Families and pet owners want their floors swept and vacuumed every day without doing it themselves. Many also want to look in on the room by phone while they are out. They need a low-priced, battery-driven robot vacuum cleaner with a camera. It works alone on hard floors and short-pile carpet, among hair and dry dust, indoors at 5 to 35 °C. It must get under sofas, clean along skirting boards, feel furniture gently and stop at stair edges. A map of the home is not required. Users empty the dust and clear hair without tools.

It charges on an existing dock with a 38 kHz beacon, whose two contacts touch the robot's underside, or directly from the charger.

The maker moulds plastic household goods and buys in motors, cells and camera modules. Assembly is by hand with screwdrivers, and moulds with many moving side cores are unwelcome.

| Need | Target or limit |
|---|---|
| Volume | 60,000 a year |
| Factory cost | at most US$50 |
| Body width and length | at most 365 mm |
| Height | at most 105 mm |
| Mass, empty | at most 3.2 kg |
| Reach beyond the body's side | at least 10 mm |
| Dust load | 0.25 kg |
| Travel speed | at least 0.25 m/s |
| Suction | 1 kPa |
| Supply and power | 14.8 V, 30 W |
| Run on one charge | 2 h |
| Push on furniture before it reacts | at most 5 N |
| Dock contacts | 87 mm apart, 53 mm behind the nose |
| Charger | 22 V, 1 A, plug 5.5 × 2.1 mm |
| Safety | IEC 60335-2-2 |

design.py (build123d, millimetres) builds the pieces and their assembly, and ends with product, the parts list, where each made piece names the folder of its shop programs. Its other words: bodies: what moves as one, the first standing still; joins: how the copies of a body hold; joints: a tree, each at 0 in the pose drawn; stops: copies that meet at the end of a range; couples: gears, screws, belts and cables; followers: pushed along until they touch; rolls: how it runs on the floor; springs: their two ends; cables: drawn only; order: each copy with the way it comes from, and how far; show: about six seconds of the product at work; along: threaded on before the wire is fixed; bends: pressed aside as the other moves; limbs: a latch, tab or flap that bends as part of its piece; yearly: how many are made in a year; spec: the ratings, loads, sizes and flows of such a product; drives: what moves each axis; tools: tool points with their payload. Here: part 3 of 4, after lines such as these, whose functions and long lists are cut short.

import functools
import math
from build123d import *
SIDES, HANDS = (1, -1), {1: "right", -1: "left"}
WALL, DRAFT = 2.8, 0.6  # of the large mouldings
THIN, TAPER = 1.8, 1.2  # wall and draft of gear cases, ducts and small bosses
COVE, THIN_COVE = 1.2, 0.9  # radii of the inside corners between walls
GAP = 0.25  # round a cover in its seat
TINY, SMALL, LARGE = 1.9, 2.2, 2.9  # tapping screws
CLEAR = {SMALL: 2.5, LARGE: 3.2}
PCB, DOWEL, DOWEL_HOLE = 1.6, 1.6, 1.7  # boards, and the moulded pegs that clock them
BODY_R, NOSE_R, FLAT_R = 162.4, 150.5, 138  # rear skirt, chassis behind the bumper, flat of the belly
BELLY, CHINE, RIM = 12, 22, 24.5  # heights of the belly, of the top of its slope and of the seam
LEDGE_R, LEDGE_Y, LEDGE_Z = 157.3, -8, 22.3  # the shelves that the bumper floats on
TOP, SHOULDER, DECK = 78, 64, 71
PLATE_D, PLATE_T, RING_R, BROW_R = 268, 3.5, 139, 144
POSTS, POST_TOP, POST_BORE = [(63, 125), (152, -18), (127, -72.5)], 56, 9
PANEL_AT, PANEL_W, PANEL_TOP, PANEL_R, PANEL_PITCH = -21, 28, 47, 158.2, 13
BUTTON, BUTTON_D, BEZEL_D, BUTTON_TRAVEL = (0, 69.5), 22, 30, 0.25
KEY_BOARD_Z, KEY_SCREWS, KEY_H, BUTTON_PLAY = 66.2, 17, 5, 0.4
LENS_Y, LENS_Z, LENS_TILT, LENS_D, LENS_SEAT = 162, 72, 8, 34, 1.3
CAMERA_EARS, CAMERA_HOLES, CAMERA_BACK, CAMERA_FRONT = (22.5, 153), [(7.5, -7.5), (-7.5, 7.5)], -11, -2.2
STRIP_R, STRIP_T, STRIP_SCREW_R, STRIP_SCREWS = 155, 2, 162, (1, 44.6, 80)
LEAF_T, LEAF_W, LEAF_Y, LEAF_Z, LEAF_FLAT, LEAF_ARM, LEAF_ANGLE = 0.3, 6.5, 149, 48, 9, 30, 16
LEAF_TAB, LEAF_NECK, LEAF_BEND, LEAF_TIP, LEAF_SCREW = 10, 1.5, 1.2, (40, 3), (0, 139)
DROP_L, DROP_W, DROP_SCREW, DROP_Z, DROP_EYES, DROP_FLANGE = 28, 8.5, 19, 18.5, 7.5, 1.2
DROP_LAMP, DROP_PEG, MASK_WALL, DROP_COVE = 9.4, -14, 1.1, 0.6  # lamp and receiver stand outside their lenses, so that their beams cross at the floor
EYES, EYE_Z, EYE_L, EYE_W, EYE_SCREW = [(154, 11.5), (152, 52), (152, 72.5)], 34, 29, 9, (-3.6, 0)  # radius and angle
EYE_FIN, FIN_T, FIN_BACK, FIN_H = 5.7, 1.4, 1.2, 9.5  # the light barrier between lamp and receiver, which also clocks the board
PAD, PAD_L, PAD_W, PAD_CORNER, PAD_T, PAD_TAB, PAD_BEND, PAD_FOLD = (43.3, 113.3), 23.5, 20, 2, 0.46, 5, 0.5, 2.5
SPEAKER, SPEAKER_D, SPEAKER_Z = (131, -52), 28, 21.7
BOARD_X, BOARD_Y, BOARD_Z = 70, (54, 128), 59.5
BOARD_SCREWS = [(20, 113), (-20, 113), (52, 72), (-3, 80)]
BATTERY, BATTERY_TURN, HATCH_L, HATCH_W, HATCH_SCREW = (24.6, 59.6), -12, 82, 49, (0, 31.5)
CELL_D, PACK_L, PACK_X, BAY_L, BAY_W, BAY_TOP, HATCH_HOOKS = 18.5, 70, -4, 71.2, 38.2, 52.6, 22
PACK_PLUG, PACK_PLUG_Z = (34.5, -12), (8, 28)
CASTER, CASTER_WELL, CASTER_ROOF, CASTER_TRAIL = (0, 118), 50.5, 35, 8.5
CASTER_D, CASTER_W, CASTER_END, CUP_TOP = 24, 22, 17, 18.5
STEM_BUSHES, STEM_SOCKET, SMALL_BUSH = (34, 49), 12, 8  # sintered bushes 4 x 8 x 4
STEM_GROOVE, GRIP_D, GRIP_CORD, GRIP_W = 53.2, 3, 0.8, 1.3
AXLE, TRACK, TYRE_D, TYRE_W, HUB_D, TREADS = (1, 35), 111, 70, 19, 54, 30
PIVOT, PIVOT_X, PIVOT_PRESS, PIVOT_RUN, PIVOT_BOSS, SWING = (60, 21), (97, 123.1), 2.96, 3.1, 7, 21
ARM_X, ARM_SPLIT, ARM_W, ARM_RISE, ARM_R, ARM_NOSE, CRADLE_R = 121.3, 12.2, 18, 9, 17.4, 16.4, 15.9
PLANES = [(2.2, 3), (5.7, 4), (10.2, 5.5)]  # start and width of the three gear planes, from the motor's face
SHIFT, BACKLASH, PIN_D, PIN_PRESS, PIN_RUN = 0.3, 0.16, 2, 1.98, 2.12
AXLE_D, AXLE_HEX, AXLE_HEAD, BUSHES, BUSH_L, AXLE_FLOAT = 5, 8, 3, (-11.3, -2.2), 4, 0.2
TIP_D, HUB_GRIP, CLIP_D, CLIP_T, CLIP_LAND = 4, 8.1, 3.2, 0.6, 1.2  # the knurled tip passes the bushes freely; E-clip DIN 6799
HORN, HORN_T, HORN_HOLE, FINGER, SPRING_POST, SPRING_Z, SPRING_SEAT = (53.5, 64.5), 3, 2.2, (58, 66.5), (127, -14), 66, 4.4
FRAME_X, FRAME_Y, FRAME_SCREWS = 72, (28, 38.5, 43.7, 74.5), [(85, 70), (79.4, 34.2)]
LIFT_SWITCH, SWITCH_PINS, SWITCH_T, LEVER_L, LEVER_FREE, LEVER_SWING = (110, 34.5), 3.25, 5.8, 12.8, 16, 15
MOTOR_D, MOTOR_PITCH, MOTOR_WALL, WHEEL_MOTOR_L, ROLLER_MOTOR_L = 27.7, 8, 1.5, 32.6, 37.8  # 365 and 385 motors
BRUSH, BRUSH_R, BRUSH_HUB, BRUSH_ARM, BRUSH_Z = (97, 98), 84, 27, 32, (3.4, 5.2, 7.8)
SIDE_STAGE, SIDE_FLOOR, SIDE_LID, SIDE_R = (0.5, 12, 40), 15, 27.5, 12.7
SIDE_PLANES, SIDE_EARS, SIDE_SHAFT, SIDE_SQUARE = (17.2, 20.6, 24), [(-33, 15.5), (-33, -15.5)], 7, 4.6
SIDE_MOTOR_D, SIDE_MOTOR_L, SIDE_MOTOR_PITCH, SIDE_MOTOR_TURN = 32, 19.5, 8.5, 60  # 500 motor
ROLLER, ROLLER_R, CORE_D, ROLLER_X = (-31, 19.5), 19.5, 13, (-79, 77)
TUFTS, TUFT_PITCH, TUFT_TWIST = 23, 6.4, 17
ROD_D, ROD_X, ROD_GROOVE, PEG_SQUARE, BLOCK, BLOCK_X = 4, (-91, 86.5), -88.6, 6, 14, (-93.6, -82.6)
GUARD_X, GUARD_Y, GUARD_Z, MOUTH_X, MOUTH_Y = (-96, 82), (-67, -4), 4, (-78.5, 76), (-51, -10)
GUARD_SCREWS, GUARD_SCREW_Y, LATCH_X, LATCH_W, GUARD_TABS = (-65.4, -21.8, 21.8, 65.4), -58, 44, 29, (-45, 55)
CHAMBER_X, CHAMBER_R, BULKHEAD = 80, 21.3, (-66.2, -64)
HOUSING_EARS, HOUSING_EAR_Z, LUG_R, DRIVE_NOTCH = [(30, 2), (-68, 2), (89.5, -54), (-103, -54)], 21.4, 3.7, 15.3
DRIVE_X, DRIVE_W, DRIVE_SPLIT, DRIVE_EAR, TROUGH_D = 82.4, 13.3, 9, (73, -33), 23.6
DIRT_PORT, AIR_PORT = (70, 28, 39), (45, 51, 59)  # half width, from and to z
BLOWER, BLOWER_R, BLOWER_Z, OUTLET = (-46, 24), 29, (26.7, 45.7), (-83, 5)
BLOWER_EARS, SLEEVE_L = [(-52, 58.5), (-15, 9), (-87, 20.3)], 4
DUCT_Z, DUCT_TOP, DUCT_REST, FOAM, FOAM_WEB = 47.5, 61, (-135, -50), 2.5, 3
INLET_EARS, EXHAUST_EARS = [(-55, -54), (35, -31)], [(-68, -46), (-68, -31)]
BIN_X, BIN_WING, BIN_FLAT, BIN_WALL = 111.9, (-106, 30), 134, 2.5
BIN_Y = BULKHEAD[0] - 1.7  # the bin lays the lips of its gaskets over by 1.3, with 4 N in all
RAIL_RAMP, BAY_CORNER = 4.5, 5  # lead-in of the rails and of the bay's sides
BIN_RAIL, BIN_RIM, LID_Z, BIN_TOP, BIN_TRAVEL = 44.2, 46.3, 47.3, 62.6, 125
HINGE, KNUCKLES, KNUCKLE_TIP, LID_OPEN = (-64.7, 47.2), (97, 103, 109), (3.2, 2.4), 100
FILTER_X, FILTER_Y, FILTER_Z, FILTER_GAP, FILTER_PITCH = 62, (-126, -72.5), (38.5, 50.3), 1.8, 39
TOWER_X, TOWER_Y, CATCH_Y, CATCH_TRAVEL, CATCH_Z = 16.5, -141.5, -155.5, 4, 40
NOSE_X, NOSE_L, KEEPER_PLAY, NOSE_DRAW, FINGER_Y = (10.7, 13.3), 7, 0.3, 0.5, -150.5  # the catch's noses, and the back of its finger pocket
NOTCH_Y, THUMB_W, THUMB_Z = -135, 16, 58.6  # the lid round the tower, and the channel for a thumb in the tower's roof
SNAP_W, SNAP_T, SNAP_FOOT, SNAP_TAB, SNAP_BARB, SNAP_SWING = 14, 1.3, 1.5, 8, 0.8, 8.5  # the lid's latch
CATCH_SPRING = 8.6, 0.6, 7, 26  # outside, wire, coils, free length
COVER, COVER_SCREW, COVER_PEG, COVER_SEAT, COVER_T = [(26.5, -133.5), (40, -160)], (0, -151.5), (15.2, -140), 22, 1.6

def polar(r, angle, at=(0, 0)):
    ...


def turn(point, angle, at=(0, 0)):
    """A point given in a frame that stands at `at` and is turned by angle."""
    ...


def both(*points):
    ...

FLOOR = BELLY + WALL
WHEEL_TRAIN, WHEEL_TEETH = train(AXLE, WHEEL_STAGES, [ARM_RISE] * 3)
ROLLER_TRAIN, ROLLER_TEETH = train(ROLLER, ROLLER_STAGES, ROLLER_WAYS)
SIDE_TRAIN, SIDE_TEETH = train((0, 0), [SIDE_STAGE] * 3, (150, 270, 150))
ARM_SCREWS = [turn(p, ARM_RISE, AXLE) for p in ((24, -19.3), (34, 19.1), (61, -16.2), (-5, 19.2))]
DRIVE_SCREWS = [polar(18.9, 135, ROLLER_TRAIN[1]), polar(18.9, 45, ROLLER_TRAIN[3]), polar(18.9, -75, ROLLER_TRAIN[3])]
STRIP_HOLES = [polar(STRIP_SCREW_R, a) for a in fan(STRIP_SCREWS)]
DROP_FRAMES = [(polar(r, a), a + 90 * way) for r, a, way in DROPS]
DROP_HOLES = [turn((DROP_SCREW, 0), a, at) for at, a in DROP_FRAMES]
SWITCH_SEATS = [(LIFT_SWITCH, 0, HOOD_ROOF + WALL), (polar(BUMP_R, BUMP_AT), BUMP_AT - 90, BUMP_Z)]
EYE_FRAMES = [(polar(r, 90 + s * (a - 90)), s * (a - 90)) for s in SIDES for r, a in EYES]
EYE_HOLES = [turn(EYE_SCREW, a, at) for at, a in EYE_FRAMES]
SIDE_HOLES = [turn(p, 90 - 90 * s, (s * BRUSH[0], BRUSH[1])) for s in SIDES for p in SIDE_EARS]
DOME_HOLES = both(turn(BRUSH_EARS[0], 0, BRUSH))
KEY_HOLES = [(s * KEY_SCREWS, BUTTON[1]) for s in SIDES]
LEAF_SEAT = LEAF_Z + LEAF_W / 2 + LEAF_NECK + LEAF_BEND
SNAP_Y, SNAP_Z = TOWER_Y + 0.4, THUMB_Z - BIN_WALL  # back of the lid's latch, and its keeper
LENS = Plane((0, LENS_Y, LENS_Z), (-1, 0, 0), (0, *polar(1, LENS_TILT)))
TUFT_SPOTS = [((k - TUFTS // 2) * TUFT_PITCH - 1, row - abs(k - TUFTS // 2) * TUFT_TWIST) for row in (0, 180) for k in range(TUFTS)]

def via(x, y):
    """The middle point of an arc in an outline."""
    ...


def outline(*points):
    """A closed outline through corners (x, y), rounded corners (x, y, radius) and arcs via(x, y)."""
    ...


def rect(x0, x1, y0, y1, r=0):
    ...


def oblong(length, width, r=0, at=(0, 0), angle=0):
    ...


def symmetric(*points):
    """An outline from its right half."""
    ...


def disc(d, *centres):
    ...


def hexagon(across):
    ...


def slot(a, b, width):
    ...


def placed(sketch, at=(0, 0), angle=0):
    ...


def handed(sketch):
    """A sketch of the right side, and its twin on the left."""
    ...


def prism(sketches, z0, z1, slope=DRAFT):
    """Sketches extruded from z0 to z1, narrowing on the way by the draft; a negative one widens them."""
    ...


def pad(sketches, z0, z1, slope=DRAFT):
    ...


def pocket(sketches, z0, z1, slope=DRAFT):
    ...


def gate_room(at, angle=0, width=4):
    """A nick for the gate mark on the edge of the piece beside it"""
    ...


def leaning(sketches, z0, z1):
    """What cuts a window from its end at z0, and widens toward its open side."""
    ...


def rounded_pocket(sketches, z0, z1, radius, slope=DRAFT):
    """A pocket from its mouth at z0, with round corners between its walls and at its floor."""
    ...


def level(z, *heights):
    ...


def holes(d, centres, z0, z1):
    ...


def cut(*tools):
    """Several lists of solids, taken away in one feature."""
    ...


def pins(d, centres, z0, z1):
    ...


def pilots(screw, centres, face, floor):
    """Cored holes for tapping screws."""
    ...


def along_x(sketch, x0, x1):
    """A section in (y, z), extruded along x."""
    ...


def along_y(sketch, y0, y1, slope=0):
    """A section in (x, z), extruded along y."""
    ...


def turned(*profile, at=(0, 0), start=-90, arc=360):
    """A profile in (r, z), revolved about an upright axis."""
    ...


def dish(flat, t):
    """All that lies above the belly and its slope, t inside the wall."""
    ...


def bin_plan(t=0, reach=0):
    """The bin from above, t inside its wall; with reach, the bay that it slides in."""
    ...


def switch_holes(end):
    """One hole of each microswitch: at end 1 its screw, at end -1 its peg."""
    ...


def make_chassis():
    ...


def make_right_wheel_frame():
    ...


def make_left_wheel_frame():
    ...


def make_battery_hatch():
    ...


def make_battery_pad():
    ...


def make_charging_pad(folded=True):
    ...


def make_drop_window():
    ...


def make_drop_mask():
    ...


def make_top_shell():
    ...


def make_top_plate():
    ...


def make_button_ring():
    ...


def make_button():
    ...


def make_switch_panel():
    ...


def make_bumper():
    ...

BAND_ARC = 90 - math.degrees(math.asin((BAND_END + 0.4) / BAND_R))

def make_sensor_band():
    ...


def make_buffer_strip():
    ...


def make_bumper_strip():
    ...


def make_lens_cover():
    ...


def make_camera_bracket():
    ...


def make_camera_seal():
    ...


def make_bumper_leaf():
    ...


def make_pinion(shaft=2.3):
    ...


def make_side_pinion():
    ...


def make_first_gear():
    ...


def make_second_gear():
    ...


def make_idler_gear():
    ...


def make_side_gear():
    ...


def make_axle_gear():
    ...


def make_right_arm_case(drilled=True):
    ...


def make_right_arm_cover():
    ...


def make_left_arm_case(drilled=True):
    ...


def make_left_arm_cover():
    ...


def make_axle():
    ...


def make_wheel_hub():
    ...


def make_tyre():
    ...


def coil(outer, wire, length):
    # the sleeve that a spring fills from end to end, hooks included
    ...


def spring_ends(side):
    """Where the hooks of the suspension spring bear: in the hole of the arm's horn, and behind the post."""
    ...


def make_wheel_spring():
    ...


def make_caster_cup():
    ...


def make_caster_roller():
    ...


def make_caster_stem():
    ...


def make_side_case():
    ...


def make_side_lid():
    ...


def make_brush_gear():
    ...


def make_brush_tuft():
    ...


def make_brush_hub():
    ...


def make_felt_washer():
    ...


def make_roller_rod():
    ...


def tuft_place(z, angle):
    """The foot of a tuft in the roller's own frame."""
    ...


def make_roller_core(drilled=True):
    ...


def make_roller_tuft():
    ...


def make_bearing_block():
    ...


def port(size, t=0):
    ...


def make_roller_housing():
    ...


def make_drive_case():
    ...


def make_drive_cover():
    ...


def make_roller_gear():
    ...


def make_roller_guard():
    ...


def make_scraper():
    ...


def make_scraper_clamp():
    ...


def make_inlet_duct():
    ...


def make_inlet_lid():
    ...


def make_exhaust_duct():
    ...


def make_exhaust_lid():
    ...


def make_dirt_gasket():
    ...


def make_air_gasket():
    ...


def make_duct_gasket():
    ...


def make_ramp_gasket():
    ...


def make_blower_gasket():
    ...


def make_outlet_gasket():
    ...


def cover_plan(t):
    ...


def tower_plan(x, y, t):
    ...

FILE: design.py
def lid_plan(t):
    return bin_plan(t) - rect(-TOWER_X - 0.5 - t, TOWER_X + 0.5 + t, -170, NOTCH_Y + t)


def knuckles(section, x0, x1):
    shape = placed(outline(*section), HINGE)
    return [k for s in SIDES for k in along_x(shape, s * x0, s * x1)]


def catch_window(start=-170):
    """The window before the catch, with its sill below the catch's lowest place, and the flat on the post behind it."""
    sill, top = CATCH_Z - CATCH_TRAVEL - 1, SNAP_Z - 0.5
    return along_y(rect(-10, 10, sill, top, 2), start, -159) + along_y(rect(-4, 4, CATCH_Z + 2.5, top), -159, FINGER_Y)


def keeper():
    """The window in the tower that the lid's latch catches in."""
    return leaning(rect(-SNAP_W / 2 - 0.5, SNAP_W / 2 + 0.5, TOWER_Y - BIN_WALL - 0.8, TOWER_Y + 0.4), SNAP_Z, BIN_RAIL - 1)


@functools.cache
def make_bin():
    wall, sunk = BIN_WALL, dish(BIN_FLAT, 1)
    with BuildPart() as hollow:
        pad(bin_plan(wall), BIN_RIM, BELLY)
        add(dish(BIN_FLAT, wall), mode=Mode.INTERSECT)
        fillet(hollow.edges().filter_by_position(Axis.Z, BELLY, RIM), COVE)
        pocket(tower_plan(TOWER_X + 2.9, NOTCH_Y + 2.4, 0), BELLY, BIN_RIM + 1)
        add(prism(cover_plan(2), BELLY, RIM + 0.5)[0] - dish(BIN_FLAT, wall + COVER_T), mode=Mode.SUBTRACT)
    with BuildPart() as body:
        pad(bin_plan(), BIN_RIM, BELLY - 1)
        add(dish(BIN_FLAT, 0), mode=Mode.INTERSECT)
        front, back = BIN_Y - 1, BIN_WING[0] - 2.5
        rail = along_x(outline((back, BIN_RAIL), (front - RAIL_RAMP, BIN_RAIL), (front, BIN_RIM - 0.8), (front, BIN_RIM), (back, BIN_RIM)), -BODY_R, BODY_R)[0]
        add([s & rail for s in prism(handed(outline((BIN_X - 2, back), (BIN_X + 3.2, back), (BIN_X + 3.2, front - RAIL_RAMP), (BIN_X + 0.6, front), (BIN_X - 2, front))), RIM, BIN_TOP, 0)])  # rails, as long as the bay's sides
        add(hollow.part, mode=Mode.SUBTRACT)
        pad(tower_plan(TOWER_X, TOWER_Y, 0), BIN_RIM, BIN_TOP)  # shaft of the catch
        rounded_pocket(tower_plan(TOWER_X + 0.5, NOTCH_Y, 2.1), BELLY, BIN_RIM - wall, THIN_COVE)
        shaft = tower_plan(TOWER_X - wall, TOWER_Y - wall, 2.5)
        add(prism(shaft, BIN_RAIL - 1, BIN_TOP - wall)[0] - prism(rect(-THUMB_W / 2 - 2.2, THUMB_W / 2 + 2.2, -170, 0), BIN_TOP, SNAP_Z)[0], mode=Mode.SUBTRACT)
        pocket(rect(-THUMB_W / 2, THUMB_W / 2, -170, NOTCH_Y), THUMB_Z, BIN_TOP + 1, -DRAFT)
        cut(keeper())
        add(prism(cover_plan(GAP) + gate_room((0, COVER[0][1]), 90), BELLY - 1, BIN_RAIL, 0)[0] - dish(BIN_FLAT, COVER_T), mode=Mode.SUBTRACT)
        pad(disc(6, COVER_SCREW), SNAP_Z + 1, COVER_SEAT, 0.5)
        cut(pilots(SMALL, [COVER_SCREW], COVER_SEAT, CATCH_Z + 1))
        pocket(handed(rect(NOSE_X[0] - 0.2, NOSE_X[1] + 0.2, CATCH_Y - 0.2, CATCH_Y + NOSE_L + 0.2)), BIN_TOP - 3, BIN_TOP, 0)
        add(knuckles([(-3.6, -2.7), (0.5, -2.7), (2.5, -1.3), KNUCKLE_TIP, (0, 2.6), (-1.3, 2.1), (-2.3, 0), (-2.3, -0.9), (-3.6, -0.9)], KNUCKLES[1] + 0.1, KNUCKLES[2]))
        add([*along_x(disc(PIN_PRESS, HINGE), -BIN_X, BIN_X), *along_y(port(DIRT_PORT), BIN_Y - 3, BIN_Y + 1), *catch_window()], mode=Mode.SUBTRACT)
    return body.part


def filter_plan(t):
    return rect(-FILTER_X - t, FILTER_X + t, FILTER_Y[0] - t, FILTER_Y[1] + t, 4 + t)


def snap_room():
    """The room that the lid's latch stands in; it widens toward the root."""
    return leaning(rect(0.4 - SNAP_W / 2, SNAP_W / 2 - 0.4, TOWER_Y - SNAP_BARB, NOTCH_Y + 2), BIN_TOP, LID_Z)[0]


def make_bin_lid():
    roof, collar, y, barb_z, tip = BIN_TOP - BIN_WALL, FILTER_GAP + 1.6, SNAP_Y, SNAP_Z - 0.1, TOWER_Y - SNAP_BARB
    snap = outline((NOTCH_Y + 1, LID_Z), (NOTCH_Y + 1, LID_Z + SNAP_FOOT), (y + SNAP_T + 0.1, LID_Z + SNAP_FOOT, 0.8), (y + SNAP_T - 0.05, BIN_TOP), (y, BIN_TOP), (y, barb_z - 0.5), (y + 0.15, LID_Z))
    barb = outline((y + 0.5, barb_z), (tip, barb_z), (tip, barb_z - 0.5), (y + 0.5, barb_z - 4.2))
    with BuildPart() as hollow:
        pad(lid_plan(BIN_WALL) - rect(-FILTER_X - collar, FILTER_X + collar, FILTER_Y[0] - collar, 0, 4 + collar), LID_Z, roof)
        fillet(hollow.edges().filter_by(lambda edge: level((edge @ 0.5).Z, roof) or (edge @ 0.5).Z > LID_Z + 1 and abs((edge @ 0.5).X) < BIN_X), COVE)  # the wings' tips would sink
    with BuildPart() as lid:
        pad(lid_plan(0), LID_Z, BIN_TOP)
        add(hollow.part, mode=Mode.SUBTRACT)
        rounded_pocket(filter_plan(FILTER_GAP), LID_Z, roof, COVE)
        pad(handed(rect(20, 21.5, FILTER_Y[0] - 2.2, FILTER_Y[1])) + handed(rect(FILTER_X - 12, FILTER_X + 2.2, FILTER_Y[1] - 15, FILTER_Y[1] - 13.5)), roof, FILTER_Z[1])  # ribs that the filter is drawn against
        add(along_x(snap, -SNAP_W, SNAP_W)[0] & snap_room())  # latch: a thumb pushes it forward, and lifts the lid by its tab
        add([along_x(barb, s * (SNAP_TAB / 2 + 0.6), s * SNAP_W)[0] & snap_room() for s in SIDES])
        pad(rect(-SNAP_TAB / 2, SNAP_TAB / 2, y - 3.5, y + 1, 0.8), BIN_TOP, BIN_TOP - 1.4, 0)
        add(knuckles([(-3.4, 0.3), (-2.6, 0.3), (-2.2, -1.4), (-0.7, -2.5), (1.3, -2.2), (2.6, 0), (1.3, 2.3), (-3.4, 2.6)], KNUCKLES[0], KNUCKLES[1] - 0.1))
        add([*along_x(disc(PIN_RUN, HINGE), -BIN_X, BIN_X), *along_y(port(AIR_PORT), BIN_Y - 4, BIN_Y + 1)], mode=Mode.SUBTRACT)
    return lid.part


def make_bin_seal():
    with BuildPart() as seal:  # soft closed-cell EPDM sponge, 10 kPa at this squeeze: 12 N on the lid
        pad(lid_plan(0.15) - lid_plan(BIN_WALL - 0.15), BIN_RIM - 0.5, LID_Z, 0)
    return seal.part


def make_filter_frame():
    low, top = FILTER_Z
    with BuildPart() as frame:
        pad(filter_plan(0), top, low)
        rounded_pocket(filter_plan(-1.5), top, low + 1.6, 0.7)
        pocket([oblong(36, 44, 3, (k * FILTER_PITCH, sum(FILTER_Y) / 2)) for k in (-1, 0, 1)], low, low + 2, 0)
    return frame.part


def make_filter_seal():
    with BuildPart() as foam:
        pad(filter_plan(FILTER_GAP + 0.8) - filter_plan(0), LID_Z, FILTER_Z[1], 0)
    return foam.part


def make_prefilter():
    with BuildPart() as foam:
        pad(filter_plan(-1.6), 0, 3, 0)
    return foam.part


def make_bin_catch():
    x, y, shoulder, tray = TOWER_X - BIN_WALL - 0.4, CATCH_Y, BIN_TOP - BIN_WALL, CATCH_Z + 2
    plate = lambda half, t: tower_plan(half, TOWER_Y - BIN_WALL - 0.5, BIN_WALL + 0.4 + t)
    nose = outline((y, shoulder - 1), (y + NOSE_L, shoulder - 1), (y + NOSE_L - 0.05, BIN_TOP - 0.2), (y + NOSE_DRAW + 0.6, BIN_TOP + 3.4), (y + NOSE_DRAW, BIN_TOP + 3.4), (y + 0.04, BIN_TOP))
    with BuildPart() as catch:  # a tray for a fingertip, with a rib to pull the bin by; the noses' backs slope, so that they draw the bin home
        pad(plate(x, 0), CATCH_Z, tray, 0)
        pad(plate(x - 2, 0) - plate(x, 1.5), CATCH_Z, CATCH_Z - CATCH_TRAVEL - 2)  # closes the window below it
        pad(plate(x - 4.5, 0) - plate(x, 1.2), tray, tray + 1, 0)
        pad(plate(x, 0) - rect(0.1 - NOSE_X[0], NOSE_X[0] - 0.1, -170, 0), tray, shoulder)
        add([along_x(nose, s * 10, s * 14)[0] & prism(rect(s * NOSE_X[0], s * NOSE_X[1], -170, 0), shoulder - 1, TOP)[0] for s in SIDES])
        holes(6.1, [COVER_SCREW], CATCH_Z, tray)
    return catch.part


def make_catch_spring():
    return coil(*CATCH_SPRING[:2], CATCH_Z - COVER_SEAT)


def make_catch_cover():
    with BuildPart() as cover:
        pad(cover_plan(0), BELLY - 1, BIN_RAIL, 0)
        add(dish(BIN_FLAT, 0), mode=Mode.INTERSECT)
        add(dish(BIN_FLAT, COVER_T), mode=Mode.SUBTRACT)
        pegs, stops = both(COVER_PEG), both((9, COVER_SCREW[1]))
        add([s & dish(BIN_FLAT, 0.8) for s in prism(disc(9.6, COVER_SCREW), BELLY, COVER_SEAT) + prism(disc(3.2, *pegs), BELLY, COVER_SEAT - 2) + prism(disc(3.2, *stops), BELLY, CATCH_Z - CATCH_TRAVEL, TAPER)])
        holes(4.8, [COVER_SCREW], BELLY, COVER_SEAT - 1.4)
        holes(CLEAR[SMALL], [COVER_SCREW], BELLY, BIN_RAIL)
        holes(1.4, pegs, BELLY, COVER_SEAT - 3.5)
    return cover.part


# Circuit boards, bare

def board_plan():
    (y0, y1), x = BOARD_Y, BOARD_X
    return [(x, y0), (x, 108), (44, y1), (-44, y1), (-x, 108), (-x, y0)]


def bare_board(shape, screws, pegs=()):
    with BuildPart() as board:
        pad(shape, 0, PCB, 0)
        cut(pins(CLEAR[SMALL], screws, 0, PCB), *(pins(DOWEL_HOLE, [peg], 0, PCB) for peg in pegs))
    return board.part


def make_main_board():
    return bare_board(outline(*board_plan()), BOARD_SCREWS)


def key_plan():
    return [(sx * (KEY_SCREWS + 4), y) for sx, y in ((1, -7.3), (1, 12.5), (-1, 12.5), (-1, -7.3))]


def make_key_board():
    return bare_board(outline(*key_plan()), both((KEY_SCREWS, 0)))


def drop_plan():
    half = [(DROP_PEG - 2.4, 1.6), (DROP_PEG + 0.8, 4.8), (DROP_L / 2, 4.8), (DROP_L / 2 + 2, 2.9), (DROP_SCREW + 1.2, 2.9), (DROP_SCREW + 2.9, 1.2)]
    return half + [(x, -y) for x, y in half[::-1]]


def make_drop_board():
    return bare_board(outline(*drop_plan()), [(DROP_SCREW, 0)], [(DROP_PEG, 0)])


def eye_plan():
    x, y, r = EYE_L / 2, EYE_W / 2, FIN_T / 2 + 0.1
    notch = [(EYE_FIN + r, y), (EYE_FIN + r, FIN_BACK + FIN_T / 2), via(EYE_FIN, FIN_BACK - 0.1), (EYE_FIN - r, FIN_BACK + FIN_T / 2), (EYE_FIN - r, y)]
    return [(x, -y), (x, y - 1.5), (x - 1.5, y), *notch, (1.5 - x, y), (-x, y - 1.5), (-x, -y)]


def make_obstacle_board():
    return bare_board(outline(*eye_plan()), [EYE_SCREW])


# Bought parts

def make_screw(d, length, head=None, high=None):
    """A pan head screw with a cross recess."""
    head, high, point = head or 1.9 * d, high or 0.83 * d, 0.3 if head else 0.8 * d
    with BuildPart() as screw:
        add(turned((0, -length), (d / 2 - 0.3 if point == 0.3 else d / 10, -length), (d / 2, point - length), (d / 2, 0), (head / 2, 0), (head / 2, 0.5 * high), via(0.44 * head, 0.8 * high), (0.32 * head, high), (0, high)))
        pocket(oblong(d, d / 4) + oblong(d / 4, d), 0.4 * high, high, 0)
    return screw.part


def make_dowel(d, length):
    r, c = d / 2, d / 10
    with BuildPart() as pin:
        add(turned((0, 0), (r - c, 0), (r, c), (r, length - c), (r - c, length), (0, length)))
    return pin.part


def make_bush(bore, outside, length):
    r = outside / 2
    with BuildPart() as bush:
        add(turned((bore / 2, 0), (r - 0.3, 0), (r, 0.3), (r, length - 0.3), (r - 0.3, length), (bore / 2, length)))
    return bush.part


def make_motor(d, length, shaft, boss, pitch, encoder=False):
    """A can motor: its face on z = 0, its shaft toward +z."""
    with BuildPart() as motor:
        add(turned((0, boss[1]), (boss[0] / 2, boss[1]), (boss[0] / 2, 0), (d / 2, 0, 0.9), (d / 2, 5 - length), (d / 2 - 0.5, 5 - length), (d / 2 - 0.5, -length), (4, -length), (4, -length - 1.5), (0, -length - 1.5)))
        pad([oblong(0.4, 2.8, 0, p) for p in both((d / 3, 0))], -length, -length - (2 if encoder else 3.5), 0)  # terminals
        if encoder:
            pad(disc(23), -length - 1.5, -length - 2.5, 0)  # Hall board and its socket
            pad(oblong(3, 10, 0, (9, 0)), -length - 2.5, -length - 4.4, 0)
        if length > 30:
            pocket([oblong(9, 3, 0, (0, s * d / 2)) for s in SIDES], 7 - length, 10 - length, 0)  # vents
        holes(shaft + 0.04, [(0, 0)], -length - 5, 3)
        holes(2.5, both((pitch, 0)), -3, 0)
    return motor.part


def make_rotor(length, shaft, encoder=False):
    with BuildPart() as rotor:
        pad(disc(shaft), -length - 3, 5.6, 0)
        if encoder:
            pad(disc(13), -length - 2.9, -length - 4.4, 0)  # magnet disc
    return rotor.part

def make_blower():
    (low, top), horn = BLOWER_Z, (OUTLET[0] - BLOWER[0], OUTLET[1] - BLOWER[1])
    lugs = [(x - BLOWER[0], y - BLOWER[1]) for x, y in BLOWER_EARS]
    volute = lambda t: disc(2 * (BLOWER_R - t)) + rect(horn[0] - 10 + t, 0, horn[1] - 9.8 + t, horn[1] + 10.5 - t, 4)
    with BuildPart() as blower:
        pad(volute(0), low, top, 0)
        pad([slot(p, root, 10.5) for p, root in zip(lugs, ((0, 0), (0, 0), (lugs[2][0], horn[1])))], low, low + 1.5, 0)
        pad(disc(28), low, FLOOR + 2, 0)  # motor
        pocket(volute(1.5), low + 1.5, top - 1.5, 0)
        pocket([disc(28), oblong(14, 15, 2, horn)], top - 2, top, 0)
        holes(6, lugs, low, low + 2)
        holes(3.04, [(0, 0)], FLOOR + 4, low + 2)
    return blower.part


def make_impeller():
    low, top = BLOWER_Z[0] + 2.5, BLOWER_Z[1] - 2.5
    vane = outline(polar(11, 0), via(*polar(18, 22)), polar(24, 55), polar(24, 51), via(*polar(18, 18)), polar(11, -5))
    with BuildPart() as impeller:
        pad(disc(49), low, low + 1.2, 0)
        pad(disc(49) - disc(26), top - 1, top, 0)
        pad([placed(vane, angle=a) for a in range(0, 360, 40)], low + 1.2, top - 1, 0)
        pad(disc(3), FLOOR + 4.2, low + 4, 0)
    return impeller.part


def make_grommet():
    with BuildPart() as grommet:
        add(turned((2, -1.5), (4.5, -1.5), (4.5, 0), (3, 0), (3, 1.5), (4.5, 1.5), (4.5, 3), (2, 3)))
    return grommet.part


def make_sleeve():
    with BuildPart() as sleeve:
        pad(disc(4) - disc(3.1), 0, SLEEVE_L, 0)
    return sleeve.part


def make_battery():
    with BuildPart() as pack:  # four 18650 cells, two by two, in a sleeve
        add(along_x(rect(-CELL_D, CELL_D, 0, 2 * CELL_D, CELL_D / 2), PACK_X - PACK_L / 2, PACK_X + PACK_L / 2))
        fillet(pack.edges().filter_by(Plane.YZ), 1)  # the cells' crimped shoulders
        pad(oblong(7.4, 10, 0.5, PACK_PLUG), *PACK_PLUG_Z, 0)  # its keyed plug, mated, which hangs on a short lead
    return pack.part


def make_pleated_filter():
    half, y0, y1, count = FILTER_X - 3, FILTER_Y[0] + 3, FILTER_Y[1] - 3, 36
    folds = [(half * (2 * k / count - 1), 0.2 + 6 * (k % 2)) for k in range(count + 1)]
    with BuildPart() as media:
        pad(filter_plan(-1.6) - rect(0.2 - half, half - 0.2, y0 + 0.2, y1 - 0.2, 1), 0, 7.2, 0)
        add(along_y(outline(*folds, *((x, z + 0.8) for x, z in folds[::-1])), y0, y1))
    return media.part


def make_camera():
    with BuildPart() as camera:
        pad(oblong(20, 20, 1.5), CAMERA_BACK, CAMERA_BACK - 1.2, 0)
        pad(oblong(9, 13), CAMERA_BACK - 1.2, CAMERA_BACK - 3.4, 0)
        pad(disc(13), CAMERA_BACK, CAMERA_FRONT, 0)
        holes(6, [(0, 0)], -3, 0)
        holes(CLEAR[SMALL], CAMERA_HOLES, CAMERA_BACK - 2, CAMERA_BACK)
    return camera.part


def make_speaker():
    r = SPEAKER_D / 2
    with BuildPart() as speaker:  # the rim on z = 0, the magnet above
        add(turned((r - 2, 0), (r, 0), (r, 1.4), (11, 2.6), (6.75, 2.6), (6.75, 5), (0, 5), (0, 0.9), (4, 1.7), (r - 2, 0.6)))
    return speaker.part


SWITCH_HINGE = (-5.4, 5.3)  # microswitch 12.8 x 6.5 x 5.8; its middle plane is z = 0


def make_microswitch():
    with BuildPart() as case:
        pad(rect(-6.4, 6.4, -1.5, 5, 0.4), -2.9, 2.9, 0)
        pad([oblong(0.5, 3.5, 0, (x, -3.25)) for x in (-5.08, 0, 5.08)], -0.6, 0.6, 0)
        holes(2, both((SWITCH_PINS, 0)), -3, 3)
        holes(1.3, [SWITCH_HINGE], -1.7, 1.7)
    return case.part


def make_switch_lever():
    with BuildPart() as lever:
        pad(placed(disc(1.2) + rect(0, LEVER_L, -0.15, 0.15), SWITCH_HINGE, LEVER_FREE), -1.6, 1.6, 0)
    return lever.part


def make_power_switch():
    with BuildPart() as housing:
        pad(oblong(15, 10.5, 1), 0, 1.5, 0)
        pad(oblong(13.2, 8.2), -10.5, 0, 0)
        add([w for s in SIDES for w in along_y(outline((s * 6.5, -1.6), (s * 7.3, -1.7), (s * 6.5, -6.8)), -1.9, 1.9)])  # snap wedges
        pad([oblong(0.8, 2.8, 0, (x, 0)) for x in (0, 5)], -16.5, -10.5, 0)
        pocket(oblong(11.2, 6.8), -4, 2, 0)
        add(along_y(disc(1.3, (0, 0.75)), -3.85, 3.85), mode=Mode.SUBTRACT)
    return housing.part


def make_rocker():
    with BuildPart() as rocker:
        add(along_y(placed(disc(10.9) & outline((0, 1), (5.5, 2.1), (5.5, -2), (-5.5, -2), (-5.5, 2.1)), (0, 0.75), 11), -3.25, 3.25))
        add(along_y(disc(1.2, (0, 0.75)), -3.8, 3.8))
    return rocker.part


def make_charging_socket():
    with BuildPart() as socket:
        add(turned((0, 1), (1, 1), (1, -7.5), (2.9, -7.5), (2.9, 2), (5, 2), (5, 0), (4, 0), (4, -8), (3.25, -8), (3.25, -13), (0, -13)))
    return socket.part


def make_socket_nut():
    with BuildPart() as nut:
        pad(hexagon(13) - disc(8), 0, 4, 0)
    return nut.part


def make_axle_clip():
    with BuildPart() as clip:
        pad(disc(7) - disc(CLIP_D) - symmetric((1.35, 0), (1.35, -1.2), (1.6, -4)), 0, CLIP_T, 0)
    return clip.part


def make_grip_ring():
    with BuildPart() as ring:
        Torus((GRIP_D + GRIP_CORD) / 2, GRIP_CORD / 2)
    return ring.part


def make_key_switch():
    with BuildPart() as body:
        pad(oblong(6, 6), 0, 3.5, 0)
        pad([oblong(9, 0.7, 0, (0, s * 2.25)) for s in SIDES], 0, 0.3, 0)
        holes(3.7, [(0, 0)], 2.45, 4)
    return body.part


def make_key_plunger():
    with BuildPart() as plunger:
        pad(disc(3.5), 2.7, KEY_H, 0)
    return plunger.part


# Where the pieces stand

def spot(at, z, angle=0, way=1):
    """An upright place; way -1 turns the piece over."""
    return Plane((*at, z), (*polar(1, angle), 0), (0, 0, way)).location


def across(x, at=(0, 0), angle=0, way=1):
    """A place on an axis that runs across the robot through at = (y, z)."""
    return Plane((x, *at), (0, *polar(1, angle)), (way, 0, 0)).location


def on_arm(side, shaft, z):
    return across(side * (ARM_X + z), WHEEL_TRAIN[shaft], WHEEL_TEETH[shaft], side)


def on_drive(shaft, z):
    return across(DRIVE_X + z, ROLLER_TRAIN[shaft], ROLLER_TEETH[shaft])


def on_side(side, shaft=0, z=0):
    return spot((side * BRUSH[0], BRUSH[1]), 0, 90 - 90 * side) * spot(SIDE_TRAIN[shaft], z, SIDE_TEETH[shaft])


def driven(screw, points, z, way=1):
    """Upright screws with their heads at z; way -1 from below."""
    return [spot(p, z, 0, way) * screw for p in points]


def on_switch(side, at, angle, z):
    return spot((side * at[0], at[1]), z + SWITCH_T / 2, 90 + side * (angle - 90), side)


def along_spring(side):
    a, b = spring_ends(side)
    return Plane(a, z_dir=b - a).location


ORIGIN = 0, 0
WHEEL_MOTORS = [across(s * ARM_X, WHEEL_TRAIN[3], ARM_RISE + 90, s) for s in SIDES]
ROLLER_MOTOR = across(DRIVE_X, ROLLER_TRAIN[3], 90)
SIDE_MOTORS = [on_side(s) * spot(SIDE_TRAIN[3], SIDE_LID + THIN, SIDE_MOTOR_TURN, -1) for s in SIDES]
SWITCHES = [on_switch(s, *place) for place in SWITCH_SEATS for s in SIDES]
PANEL = Plane((*polar(PANEL_R, PANEL_AT), (RIM + PANEL_TOP) / 2), (*polar(1, PANEL_AT + 90), 0), (*polar(1, PANEL_AT), 0)).location
POWER_SWITCH, SOCKET = (PANEL * spot((s * PANEL_PITCH / 2, 0), 0, 90) for s in SIDES)
LEAF = Plane((0, LEAF_Y, LEAF_Z), (1, 0, 0), (0, -1, 0)).location
DROP_BOARDS = [spot(at, RIM + DROP_FLANGE + PCB, angle, -1) for at, angle in DROP_FRAMES]
EYE_BOARDS = [spot(at, EYE_Z, angle) for at, angle in EYE_FRAMES]
CASTER_AXLE = CASTER[1] + CASTER_TRAIL, CASTER_D / 2

if __name__ == "__main__":
    short_screw, screw = make_screw(SMALL, 6.5), make_screw(SMALL, 9.5)
    post_screw, housing_screw, long_screw = (make_screw(LARGE, length) for length in (6.5, 9.5, 13))
    motor_screw, switch_screw = make_screw(2.5, 4, 5, 2.1), make_screw(TINY, 10)
    arm_pin, short_pin, side_pin, pivot_pin, caster_pin = (make_dowel(*size) for size in ((PIN_D, 18), (PIN_D, 12), (PIN_D, 14), (3, 32), (3, 36)))
    wheel_motor, wheel_rotor = make_motor(MOTOR_D, WHEEL_MOTOR_L, 2.3, (10, 2), MOTOR_PITCH, True), make_rotor(WHEEL_MOTOR_L, 2.3, True)
    side_motor, side_rotor = make_motor(SIDE_MOTOR_D, SIDE_MOTOR_L, 2, (6.4, 1.5), SIDE_MOTOR_PITCH), make_rotor(SIDE_MOTOR_L, 2)
    pinion, first_gear, second_gear, axle_gear = make_pinion(), make_first_gear(), make_second_gear(), make_axle_gear()
    axle, axle_bush, wheel_hub, tyre, wheel_spring = make_axle(), make_bush(AXLE_D, 9, BUSH_L), make_wheel_hub(), make_tyre(), make_wheel_spring()
    side_case, side_lid, side_pinion, side_gear, brush_gear = make_side_case(), make_side_lid(), make_side_pinion(), make_side_gear(), make_brush_gear()
    brush_hub, brush_tuft, felt_washer, roller_tuft = make_brush_hub(), make_brush_tuft(), make_felt_washer(), make_roller_tuft()
    charging_pad, drop_window, drop_board, obstacle_board = make_charging_pad(), make_drop_window(), make_drop_board(), make_obstacle_board()
    sensor_band, drop_mask, grommet, microswitch, switch_lever = make_sensor_band(), make_drop_mask(), make_grommet(), make_microswitch(), make_switch_lever()
    caster_roller, sleeve, axle_clip, grip_ring, small_bush = make_caster_roller(), make_sleeve(), make_axle_clip(), make_grip_ring(), make_bush(ROD_D, SMALL_BUSH, BUSH_L)
    motor_holes = [(m, MOTOR_PITCH) for m in (*WHEEL_MOTORS, ROLLER_MOTOR)] + [(m, SIDE_MOTOR_PITCH) for m in SIDE_MOTORS]
    assembly = Compound(children=[
        Location() * make_chassis(),  # Chassis-1
        *[spot(p, BELLY - PAD_T) * charging_pad for p in both(PAD)],  # Charging pad
        *[spot(at, 0, angle) * drop_window for at, angle in DROP_FRAMES],  # Drop window
        *[spot(at, 0, angle) * drop_mask for at, angle in DROP_FRAMES],  # Drop mask
        *[place * drop_board for place in DROP_BOARDS],  # Drop board
        *driven(short_screw, DROP_HOLES, RIM + DROP_FLANGE + PCB),  # Drop board screw
        *[place * obstacle_board for place in EYE_BOARDS],  # Obstacle board
        *driven(short_screw, EYE_HOLES, EYE_Z + PCB),  # Obstacle board screw
        *[place * microswitch for place in SWITCHES],  # Microswitch
        *[place * switch_lever for place in SWITCHES],  # Switch lever
        *[spot(p, z + SWITCH_T) * switch_screw for points, (*_, z) in zip(switch_holes(1), SWITCH_SEATS) for p in points],  # Switch screw
        spot(SPEAKER, SPEAKER_Z) * make_speaker(),  # Speaker-1
        spot(ORIGIN, BOARD_Z) * make_main_board(),  # Main board-1
        *driven(short_screw, BOARD_SCREWS, BOARD_Z + PCB),  # Main board screw
        spot(BATTERY, BAY_TOP - 1.5, BATTERY_TURN) * make_battery_pad(),  # Battery pad-1
        spot(BATTERY, FLOOR - 0.2, BATTERY_TURN) * make_battery(),  # Battery-1
        spot(BATTERY, 0, BATTERY_TURN) * make_battery_hatch(),  # Battery hatch-1
        *driven(short_screw, [turn(HATCH_SCREW, BATTERY_TURN, BATTERY)], BELLY + 2, -1),  # Hatch screw

        Location() * make_right_wheel_frame(),  # Right wheel frame-1
        Location() * make_left_wheel_frame(),  # Left wheel frame-1
        *driven(screw, both(*FRAME_SCREWS), LEDGE_Z - 1.6, -1),  # Frame screw
        *[across(s * sum(PIVOT_X) / 2 - 16, PIVOT) * pivot_pin for s in SIDES],  # Pivot pin
        across(ARM_X) * make_right_arm_case(),  # Right arm case-1
        across(-ARM_X) * make_left_arm_case(),  # Left arm case-1
        across(ARM_X) * make_right_arm_cover(),  # Right arm cover-1
        across(-ARM_X) * make_left_arm_cover(),  # Left arm cover-1
        *[across(s * (ARM_X + ARM_SPLIT + 2), p, 0, s) * short_screw for s in SIDES for p in ARM_SCREWS],  # Arm screw
        *[place * wheel_motor for place in WHEEL_MOTORS],  # Wheel motor
        *[place * wheel_rotor for place in WHEEL_MOTORS],  # Wheel rotor
        *[place * spot((s * pitch, 0), MOTOR_WALL) * motor_screw for place, pitch in motor_holes for s in SIDES],  # Motor screw
        *[place * pinion for place in (on_arm(1, 3, 2.1), on_arm(-1, 3, 2.1), on_drive(3, 2.1))],  # Pinion
        *[place * first_gear for place in (on_arm(1, 2, PLANES[0][0]), on_arm(-1, 2, PLANES[0][0]), on_drive(2, PLANES[0][0]))],  # First gear
        *[on_arm(s, 1, PLANES[1][0]) * second_gear for s in SIDES],  # Second gear
        *[on_arm(s, 0, PLANES[2][0]) * axle_gear for s in SIDES],  # Axle gear
        *[on_arm(s, shaft, 0) * arm_pin for s in SIDES for shaft in (1, 2)],  # Arm pin
        *[on_arm(s, 0, z) * axle_bush for s in SIDES for z in BUSHES],  # Axle bush
        *[on_arm(s, 0, sum(PLANES[2]) - AXLE_HEAD) * axle for s in SIDES],  # Axle
        *[across(s * (TRACK - TYRE_W / 2 + 0.2 - CLIP_T), AXLE, 0, s) * axle_clip for s in SIDES],  # Axle clip
        *[across(s * TRACK, AXLE, 0, s) * wheel_hub for s in SIDES],  # Wheel hub
        *[across(s * TRACK, AXLE, 0, s) * tyre for s in SIDES],  # Tyre
        *[along_spring(s) * wheel_spring for s in SIDES],  # Wheel spring
        *driven(post_screw, both(SPRING_POST), SPRING_Z + 0.5),  # Spring screw

        spot(CASTER, 0) * make_caster_cup(),  # Caster cup-1
        spot(CASTER, 0) * make_caster_stem(),  # Caster stem-1
        *[spot(CASTER, z) * small_bush for z in STEM_BUSHES],  # Caster bush
        spot(CASTER, STEM_GROOVE + GRIP_CORD / 2) * grip_ring,  # Grip ring-1
        *[across(0, CASTER_AXLE, 0, s) * caster_roller for s in SIDES],  # Caster roller
        across(-18, CASTER_AXLE) * caster_pin,  # Caster pin-1

        *[on_side(s) * side_case for s in SIDES],  # Side case
        *[on_side(s) * side_lid for s in SIDES],  # Side lid
        *driven(screw, SIDE_HOLES + DOME_HOLES, SIDE_LID + THIN),  # Side drive screw
        *[place * side_motor for place in SIDE_MOTORS],  # Side motor
        *[place * side_rotor for place in SIDE_MOTORS],  # Side rotor
        *[on_side(s, 3, SIDE_PLANES[2]) * side_pinion for s in SIDES],  # Side pinion
        *[on_side(s, shaft, SIDE_PLANES[shaft]) * side_gear for s in SIDES for shaft in (1, 2)],  # Side gear
        *[on_side(s, shaft, SIDE_FLOOR) * side_pin for s in SIDES for shaft in (1, 2)],  # Side pin
        *[on_side(s) * brush_gear for s in SIDES],  # Brush gear
        *[on_side(s, 0, BRUSH_Z[2]) * felt_washer for s in SIDES],  # Felt washer
        *[on_side(s) * brush_hub for s in SIDES],  # Brush hub
        *[on_side(s) * spot(ORIGIN, 0, a) * brush_tuft for s in SIDES for a in (0, 120, 240)],  # Brush tuft
        *driven(screw, both(BRUSH), BRUSH_Z[1] - 1, -1),  # Brush screw

        Location() * make_roller_housing(),  # Roller housing-1
        *driven(housing_screw, HOUSING_EARS, HOUSING_EAR_Z + 2),  # Housing screw
        across(DRIVE_X) * make_drive_case(),  # Drive case-1
        across(DRIVE_X) * make_drive_cover(),  # Drive cover-1
        *[across(DRIVE_X + DRIVE_SPLIT + 2, p) * short_screw for p in DRIVE_SCREWS],  # Drive screw
        *driven(short_screw, [DRIVE_EAR], DUCT_Z + 2.1),  # Drive foot screw
        ROLLER_MOTOR * make_motor(MOTOR_D, ROLLER_MOTOR_L, 2.3, (10, 2), MOTOR_PITCH),  # Roller motor-1
        ROLLER_MOTOR * make_rotor(ROLLER_MOTOR_L, 2.3),  # Roller rotor-1
        on_drive(1, PLANES[1][0]) * make_idler_gear(),  # Idler gear-1
        on_drive(0, PLANES[1][0]) * make_roller_gear(),  # Roller gear-1
        *[on_drive(shaft, 0) * short_pin for shaft in (1, 2)],  # Drive pin
        across(0, ROLLER) * make_roller_rod(),  # Roller rod-1
        across(0, ROLLER) * make_roller_core(),  # Roller core-1
        *[across(0, ROLLER) * tuft_place(*at) * roller_tuft for at in TUFT_SPOTS],  # Roller tuft
        across(BLOCK_X[0], ROLLER) * make_bearing_block(),  # Bearing block-1
        across(BLOCK_X[1] - BUSH_L, ROLLER) * small_bush,  # Roller bush-1
        across(ROD_GROOVE + GRIP_W / 2, ROLLER) * grip_ring,  # Grip ring-2
        Location() * make_roller_guard(),  # Roller guard-1
        Location() * make_scraper(),  # Scraper-1
        Location() * make_scraper_clamp(),  # Scraper clamp-1
        *driven(screw, [(x, GUARD_SCREW_Y) for x in GUARD_SCREWS], GUARD_Z + 2, -1),  # Guard screw

        spot(BLOWER, 0) * make_blower(),  # Blower-1
        spot(BLOWER, 0) * make_impeller(),  # Impeller-1
        *[spot(p, BLOWER_Z[0]) * grommet for p in BLOWER_EARS],  # Grommet
        *[spot(p, BLOWER_Z[0] - 1.5) * sleeve for p in BLOWER_EARS],  # Sleeve
        *driven(long_screw, BLOWER_EARS, BLOWER_Z[0] - 1.5 + SLEEVE_L),  # Blower screw
        Location() * make_inlet_duct(),  # Inlet duct-1
        Location() * make_inlet_lid(),  # Inlet lid-1
        Location() * make_exhaust_duct(),  # Exhaust duct-1
        Location() * make_exhaust_lid(),  # Exhaust lid-1
        *driven(short_screw, INLET_EARS + EXHAUST_EARS, DUCT_Z + 1.6),  # Duct screw
        spot(BLOWER, DUCT_Z - FOAM) * make_blower_gasket(),  # Blower gasket-1
        spot(OUTLET, DUCT_Z - FOAM) * make_outlet_gasket(),  # Outlet gasket-1
        Plane.XZ.offset(-BULKHEAD[0]).location * make_dirt_gasket(),  # Dirt gasket-1
        Plane.XZ.offset(-BULKHEAD[0]).location * make_air_gasket(),  # Air gasket-1
        Plane.XZ.offset(0.2 - BULKHEAD[1] - FOAM).location * make_duct_gasket(),  # Duct gasket-1
        Plane.XZ.offset(0.2 - BULKHEAD[1] - FOAM).location * make_ramp_gasket(),  # Ramp gasket-1

        Location() * make_top_shell(),  # Top shell-1
        *driven(long_screw, both(*POSTS), POST_TOP - 2.5, -1),  # Shell screw
        spot(ORIGIN, TOP - PLATE_T) * make_top_plate(),  # Top plate-1
        spot(BUTTON, 0) * make_button_ring(),  # Button ring-1
        spot(BUTTON, 0) * make_button(),  # Button-1
        spot(BUTTON, KEY_BOARD_Z) * make_key_board(),  # Key board-1
        spot(BUTTON, KEY_BOARD_Z + PCB) * make_key_switch(),  # Key switch-1
        spot(BUTTON, KEY_BOARD_Z + PCB) * make_key_plunger(),  # Key plunger-1
        *driven(short_screw, KEY_HOLES, KEY_BOARD_Z, -1),  # Key board screw
        PANEL * make_switch_panel(),  # Switch panel-1
        POWER_SWITCH * make_power_switch(),  # Power switch-1
        POWER_SWITCH * make_rocker(),  # Rocker-1
        SOCKET * make_charging_socket(),  # Charging socket-1
        SOCKET * spot(ORIGIN, -5.6) * make_socket_nut(),  # Socket nut-1

        LEAF * make_bumper_leaf(),  # Bumper leaf-1
        *driven(short_screw, [LEAF_SCREW], LEAF_SEAT + LEAF_T),  # Leaf screw
        Location() * make_bumper(),  # Bumper-1
        *[spot(ORIGIN, 0, 90 - s * BAND_ARC / 2) * sensor_band for s in SIDES],  # Sensor band
        Location() * make_buffer_strip(),  # Buffer strip-1
        Location() * make_bumper_strip(),  # Bumper strip-1
        *driven(screw, STRIP_HOLES, CHINE - STRIP_T, -1),  # Strip screw
        LENS.location * make_lens_cover(),  # Lens cover-1
        LENS.location * make_camera_bracket(),  # Camera bracket-1
        LENS.location * make_camera(),  # Camera-1
        LENS.location * spot(ORIGIN, CAMERA_FRONT) * make_camera_seal(),  # Camera seal-1
        *[LENS.location * place for place in driven(short_screw, CAMERA_HOLES, CAMERA_BACK - 1.2, -1)],  # Camera screw
        *driven(short_screw, both(CAMERA_EARS), LENS_Z - 2, -1),  # Bracket screw

        Location() * make_bin(),  # Bin-1
        Location() * make_bin_lid(),  # Bin lid-1
        Location() * make_bin_seal(),  # Bin seal-1
        *[across(s * KNUCKLES[0], HINGE, 0, s) * short_pin for s in SIDES],  # Hinge pin
        Location() * make_filter_frame(),  # Filter frame-1
        Location() * make_filter_seal(),  # Filter seal-1
        spot(ORIGIN, FILTER_Z[0] + 1.6) * make_prefilter(),  # Prefilter-1
        spot(ORIGIN, FILTER_Z[1] - 7.2) * make_pleated_filter(),  # Pleated filter-1
        Location() * make_bin_catch(),  # Bin catch-1
        spot(COVER_SCREW, COVER_SEAT) * make_catch_spring(),  # Catch spring-1
        Location() * make_catch_cover(),  # Catch cover-1
        *driven(screw, [COVER_SCREW], COVER_SEAT - 1.4, -1),  # Cover screw
    ])


# The product

def made(name, material, finish, **words):
    return {name: {"folder": name.lower().replace(" ", "_"), "material": material, "finish": finish, **words}}


def bought(name, article, **words):
    return {name: {"bought": article, **words}}


def made_of(material, finish, *names):
    return {name: entry for piece in names for name, entry in made(piece, material, finish).items()}


def standard(article, *names):
    return {name: {"bought": article, "finish": "blackened steel" if "TAPPING" in article else "steel"} for name in names}


def knurled_pins(d, length, *names):
    # drawn without their knurl
    return {name: {"bought": f"steel pin {d} x {length}, knurled at one end", "finish": "steel", "material": "steel"} for name in names}


def motor(name, article, pitch, grams):
    tapped = [{"male": False, "d": 2.5, "pitch": 0.45, "from": [s * pitch, 0, 0], "to": [s * pitch, 0, -3]} for s in SIDES]
    return bought(f"{name} motor", article, finish="zinc steel", material="steel", grams=grams, threads=tapped) | bought(f"{name} rotor", article, finish="steel", material="steel")


def copies(name, count, group=0):
    """The names of a piece's copies; with a group, those of the second or a later set of that count."""
    return [f"{name}-{group * count + k + 1}" for k in range(count)]


def hinge(name, on, at, axis, **words):
    return {"name": name, "type": "hinge", "on": on, "moves": name, "at": list(at), "axis": list(axis), **words}


def slide(name, on, at, axis, travel, **words):
    return {**hinge(name, on, at, axis, **words), "type": "slide", "range": [0, travel]}


def meshes(joints, stages, pairs):
    """The couples of a gear train, from its output to its motor."""
    return [{"follows": b, "drive": a, "ratio": -driven / driver, "between": list(pair)} for a, b, (_, driver, driven), pair in zip(joints, joints[1:], stages, pairs)]


def put(names, way=None, travel=30, **words):
    step = {"put": [names] if isinstance(names, str) else list(names), **words}
    return step | ({"from": list(way), "travel": travel} if way else {})


def group(name, *steps):
    return {"group": name, "steps": list(steps)}


def scaled(way, factor):
    return [factor * v for v in way]


X, Y, Z, DOWN, BACK = (1, 0, 0), (0, 1, 0), (0, 0, 1), (0, 0, -1), (0, -1, 0)
OUTWARD, SIGHT = (*polar(1, PANEL_AT), 0), tuple(LENS.z_dir)
BLACK, GREY, WHITE, SMOKE = "#262628 plastic", "#35363a plastic", "white plastic", "#2e2f33 plastic"

pieces = (

    made_of("ABS", BLACK, "Chassis", "Top shell", "Right wheel frame", "Left wheel frame", "Battery hatch", "Bumper strip", "Switch panel", "Camera bracket", "Caster cup", "Caster roller", "Wheel hub", "Catch cover")
    | made_of("ABS", BLACK, "Right arm case", "Left arm case", "Right arm cover", "Left arm cover", "Roller housing", "Roller core", "Drop mask")
    | made_of("PA6", BLACK, "Side case", "Side lid", "Drive case", "Drive cover")
    | made_of("ABS", BLACK, "Inlet duct", "Inlet lid", "Exhaust duct", "Exhaust lid")
    | made_of("ABS", GREY, "Roller guard", "Scraper clamp", "Filter frame")
    | made_of("ABS", "#3d4049 plastic", "Bumper")
    | made_of("ABS", "chrome", "Button ring")
    | made_of("PC", WHITE, "Button")
    | made_of("acrylic", "#2c2c2e gloss plastic", "Top plate")
    | made_of("PC", "#141416 gloss plastic", "Sensor band")
    | made_of("PC", SMOKE, "Bin", "Bin lid")
    | made_of("PC", "clear", "Drop window", "Lens cover")
    | made_of("acetal (POM)", WHITE, "First gear", "Axle gear", "Side gear", "Brush gear", "Roller gear", "Bearing block")
    | made_of("acetal (POM)", BLACK, "Bin catch")
    | made_of("PA6", WHITE, "Pinion", "Side pinion", "Second gear", "Idler gear")
    | made_of("TPU", "#f2c14b plastic", "Brush hub")
    | made_of("rubber NBR", "dark grey rubber", "Tyre", "Buffer strip", "Scraper")
    | made_of("TPE", "black rubber", "Dirt gasket", "Air gasket")
    | made_of("foam", "black foam", "Battery pad", "Camera seal", "Duct gasket", "Blower gasket", "Outlet gasket", "Ramp gasket", "Bin seal", "Filter seal", "Prefilter")
    | made_of("FR4", "green", "Main board", "Key board", "Drop board", "Obstacle board")
    | made("Felt washer", "felt", "grey felt")
    | made("Charging pad", "brass C260", "nickel", set=True)
    | made("Bumper leaf", "stainless spring steel 301", "stainless steel", flexible=True)
    | made("Axle", "cold-heading steel C10C", "nickel")
    | made("Caster stem", "cold-heading steel C10C", "nickel")
    | made("Roller rod", "stainless steel 303", "stainless steel")
    | made("Wheel spring", "spring steel", "steel")
    | made("Catch spring", "stainless steel 304", "stainless steel")
    | standard("TAPPING 1.9x10", "Switch screw")
    | standard("TAPPING 2.2x6.5", "Drop board screw", "Obstacle board screw", "Main board screw", "Key board screw", "Hatch screw", "Arm screw", "Drive screw", "Drive foot screw", "Duct screw", "Leaf screw", "Camera screw", "Bracket screw")
    | standard("TAPPING 2.2x9.5", "Frame screw", "Side drive screw", "Brush screw", "Guard screw", "Strip screw", "Cover screw")
    | standard("TAPPING 2.9x6.5", "Spring screw")  # its head keeps the spring's hook on the post
    | standard("TAPPING 2.9x9.5", "Housing screw")
    | standard("TAPPING 2.9x13", "Blower screw", "Shell screw")
    | standard("ISO7045 M2.5x4", "Motor screw")  # with a locking patch
    | knurled_pins(PIN_D, 12, "Drive pin", "Hinge pin")
    | knurled_pins(PIN_D, 14, "Side pin")
    | knurled_pins(PIN_D, 18, "Arm pin")
    | knurled_pins(3, 32, "Pivot pin")
    | knurled_pins(3, 36, "Caster pin")
    | bought("Grip ring", "ORING 3x0.8", finish="black rubber")  # seals nothing: it springs out behind a bush, so that caster and bearing block push on and pull off
    | standard("DIN6799 3.2", "Axle clip")
    | standard("ISO4035 M8x1", "Socket nut")
    | standard("JACK 5.5x2.1", "Charging socket")
    | bought("Axle bush", "sintered bronze bush 5 x 9 x 4", finish="bronze", material="bronze")
    | bought("Roller bush", "sintered bronze bush 4 x 8 x 4", finish="bronze", material="bronze")
    | bought("Caster bush", "sintered bronze bush 4 x 8 x 4", finish="bronze", material="bronze")
    | motor("Wheel", "DC motor 365, 12 V 3 W 4400 rpm, knurled shaft, with Hall encoder", MOTOR_PITCH, 62)
    | motor("Roller", "DC motor 385, 12 V 8 W 6800 rpm, knurled shaft", MOTOR_PITCH, 75)
    | motor("Side", "DC motor 500, 12 V 1 W 5500 rpm, knurled shaft", SIDE_MOTOR_PITCH, 45)
    | bought("Blower", "brushless fan motor 14.4 V 12 W 14000 rpm, in its volute", finish=BLACK, material="PBT", grams=95)
    | bought("Impeller", "brushless fan motor 14.4 V 12 W 14000 rpm, in its volute", finish=WHITE, material="PBT", grams=25)
    | bought("Grommet", "rubber damping grommet 9 x 4.5, bore 4, groove 6 x 1.5", finish="black rubber", material="rubber")
    | bought("Sleeve", "brass spacer sleeve 4 x 3.1 x 4", finish="brass", material="brass")
    | bought("Battery", "lithium-ion pack 4S 18650, 14.8 V 2600 mAh, with 10 A protection board, thermistor and plug", finish="blue plastic", material="PVC", grams=200)
    | bought("Camera", "Wi-Fi camera module 1080p with microphone, 5 V 1.5 W", finish="black plastic", material="FR4", grams=8)
    | bought("Speaker", "speaker 28 mm, 8 ohm 1 W", finish="zinc steel", material="steel", grams=7)
    | bought("Microswitch", "ultra-miniature lever switch 12.8 x 6.5, 30 V 1 A", finish="black plastic", material="PBT", grams=0.6)
    | bought("Switch lever", "ultra-miniature lever switch 12.8 x 6.5, 30 V 1 A", finish="stainless steel", material="stainless steel", grams=0.1)
    | bought("Power switch", "rectangular rocker switch 15 x 10.5, cut-out 13.5 x 8.5, 1-pole, 3 A", finish="black plastic", material="PA6", grams=1.5)
    | bought("Rocker", "rectangular rocker switch 15 x 10.5, cut-out 13.5 x 8.5, 1-pole, 3 A", finish="black plastic", material="PA6", grams=0.4)
    | bought("Key switch", "tactile switch 6 x 6 x 5, surface mount, 1.6 N", finish="black plastic", material="PA6", grams=0.25)
    | bought("Key plunger", "tactile switch 6 x 6 x 5, surface mount, 1.6 N", finish="black plastic", material="PA6", grams=0.05)
    | bought("Pleated filter", "pleated HEPA filter 120 x 50 x 7", finish="white paper", material="paper", grams=9)
    | bought("Brush tuft", "tuft of nylon bristles 0.2 x 62", finish="black plastic", material="nylon bristles", grams=0.4)
    | bought("Roller tuft", "tuft of nylon bristles 0.2 x 17, folded round a staple 2.2 x 1.2 x 0.25", finish="black plastic", material="nylon bristles", grams=0.04)
)

bodies = {
    "body": ["Chassis-1"],
    "caster": ["Caster cup-1", "Caster stem-1", "Grip ring-1", "Caster pin-1"],
    "caster roller": copies("Caster roller", 2),
    "roller": ["Roller core-1", "Roller rod-1", "Grip ring-2", "Roller gear-1", *copies("Roller tuft", 2 * TUFTS)],
    "idler": ["Idler gear-1"],
    "roller first gear": ["First gear-3"],
    "roller rotor": ["Roller rotor-1", "Pinion-3"],
    "impeller": ["Impeller-1"],
    "bumper": ["Bumper-1", *copies("Sensor band", 2), "Buffer strip-1", "Bumper strip-1", *copies("Strip screw", 6), "Lens cover-1", "Camera bracket-1", "Camera-1", "Camera seal-1", *copies("Camera screw", 2), *copies("Bracket screw", 2)],
    "button": ["Button-1", "Key plunger-1"],
    "rocker": ["Rocker-1"],
    "bin": ["Bin-1", *copies("Hinge pin", 2), "Catch cover-1", "Cover screw-1", "Catch spring-1"],
    "lid": ["Bin lid-1", "Bin seal-1", "Filter frame-1", "Filter seal-1", "Prefilter-1", "Pleated filter-1"],
    "catch": ["Bin catch-1"],
}
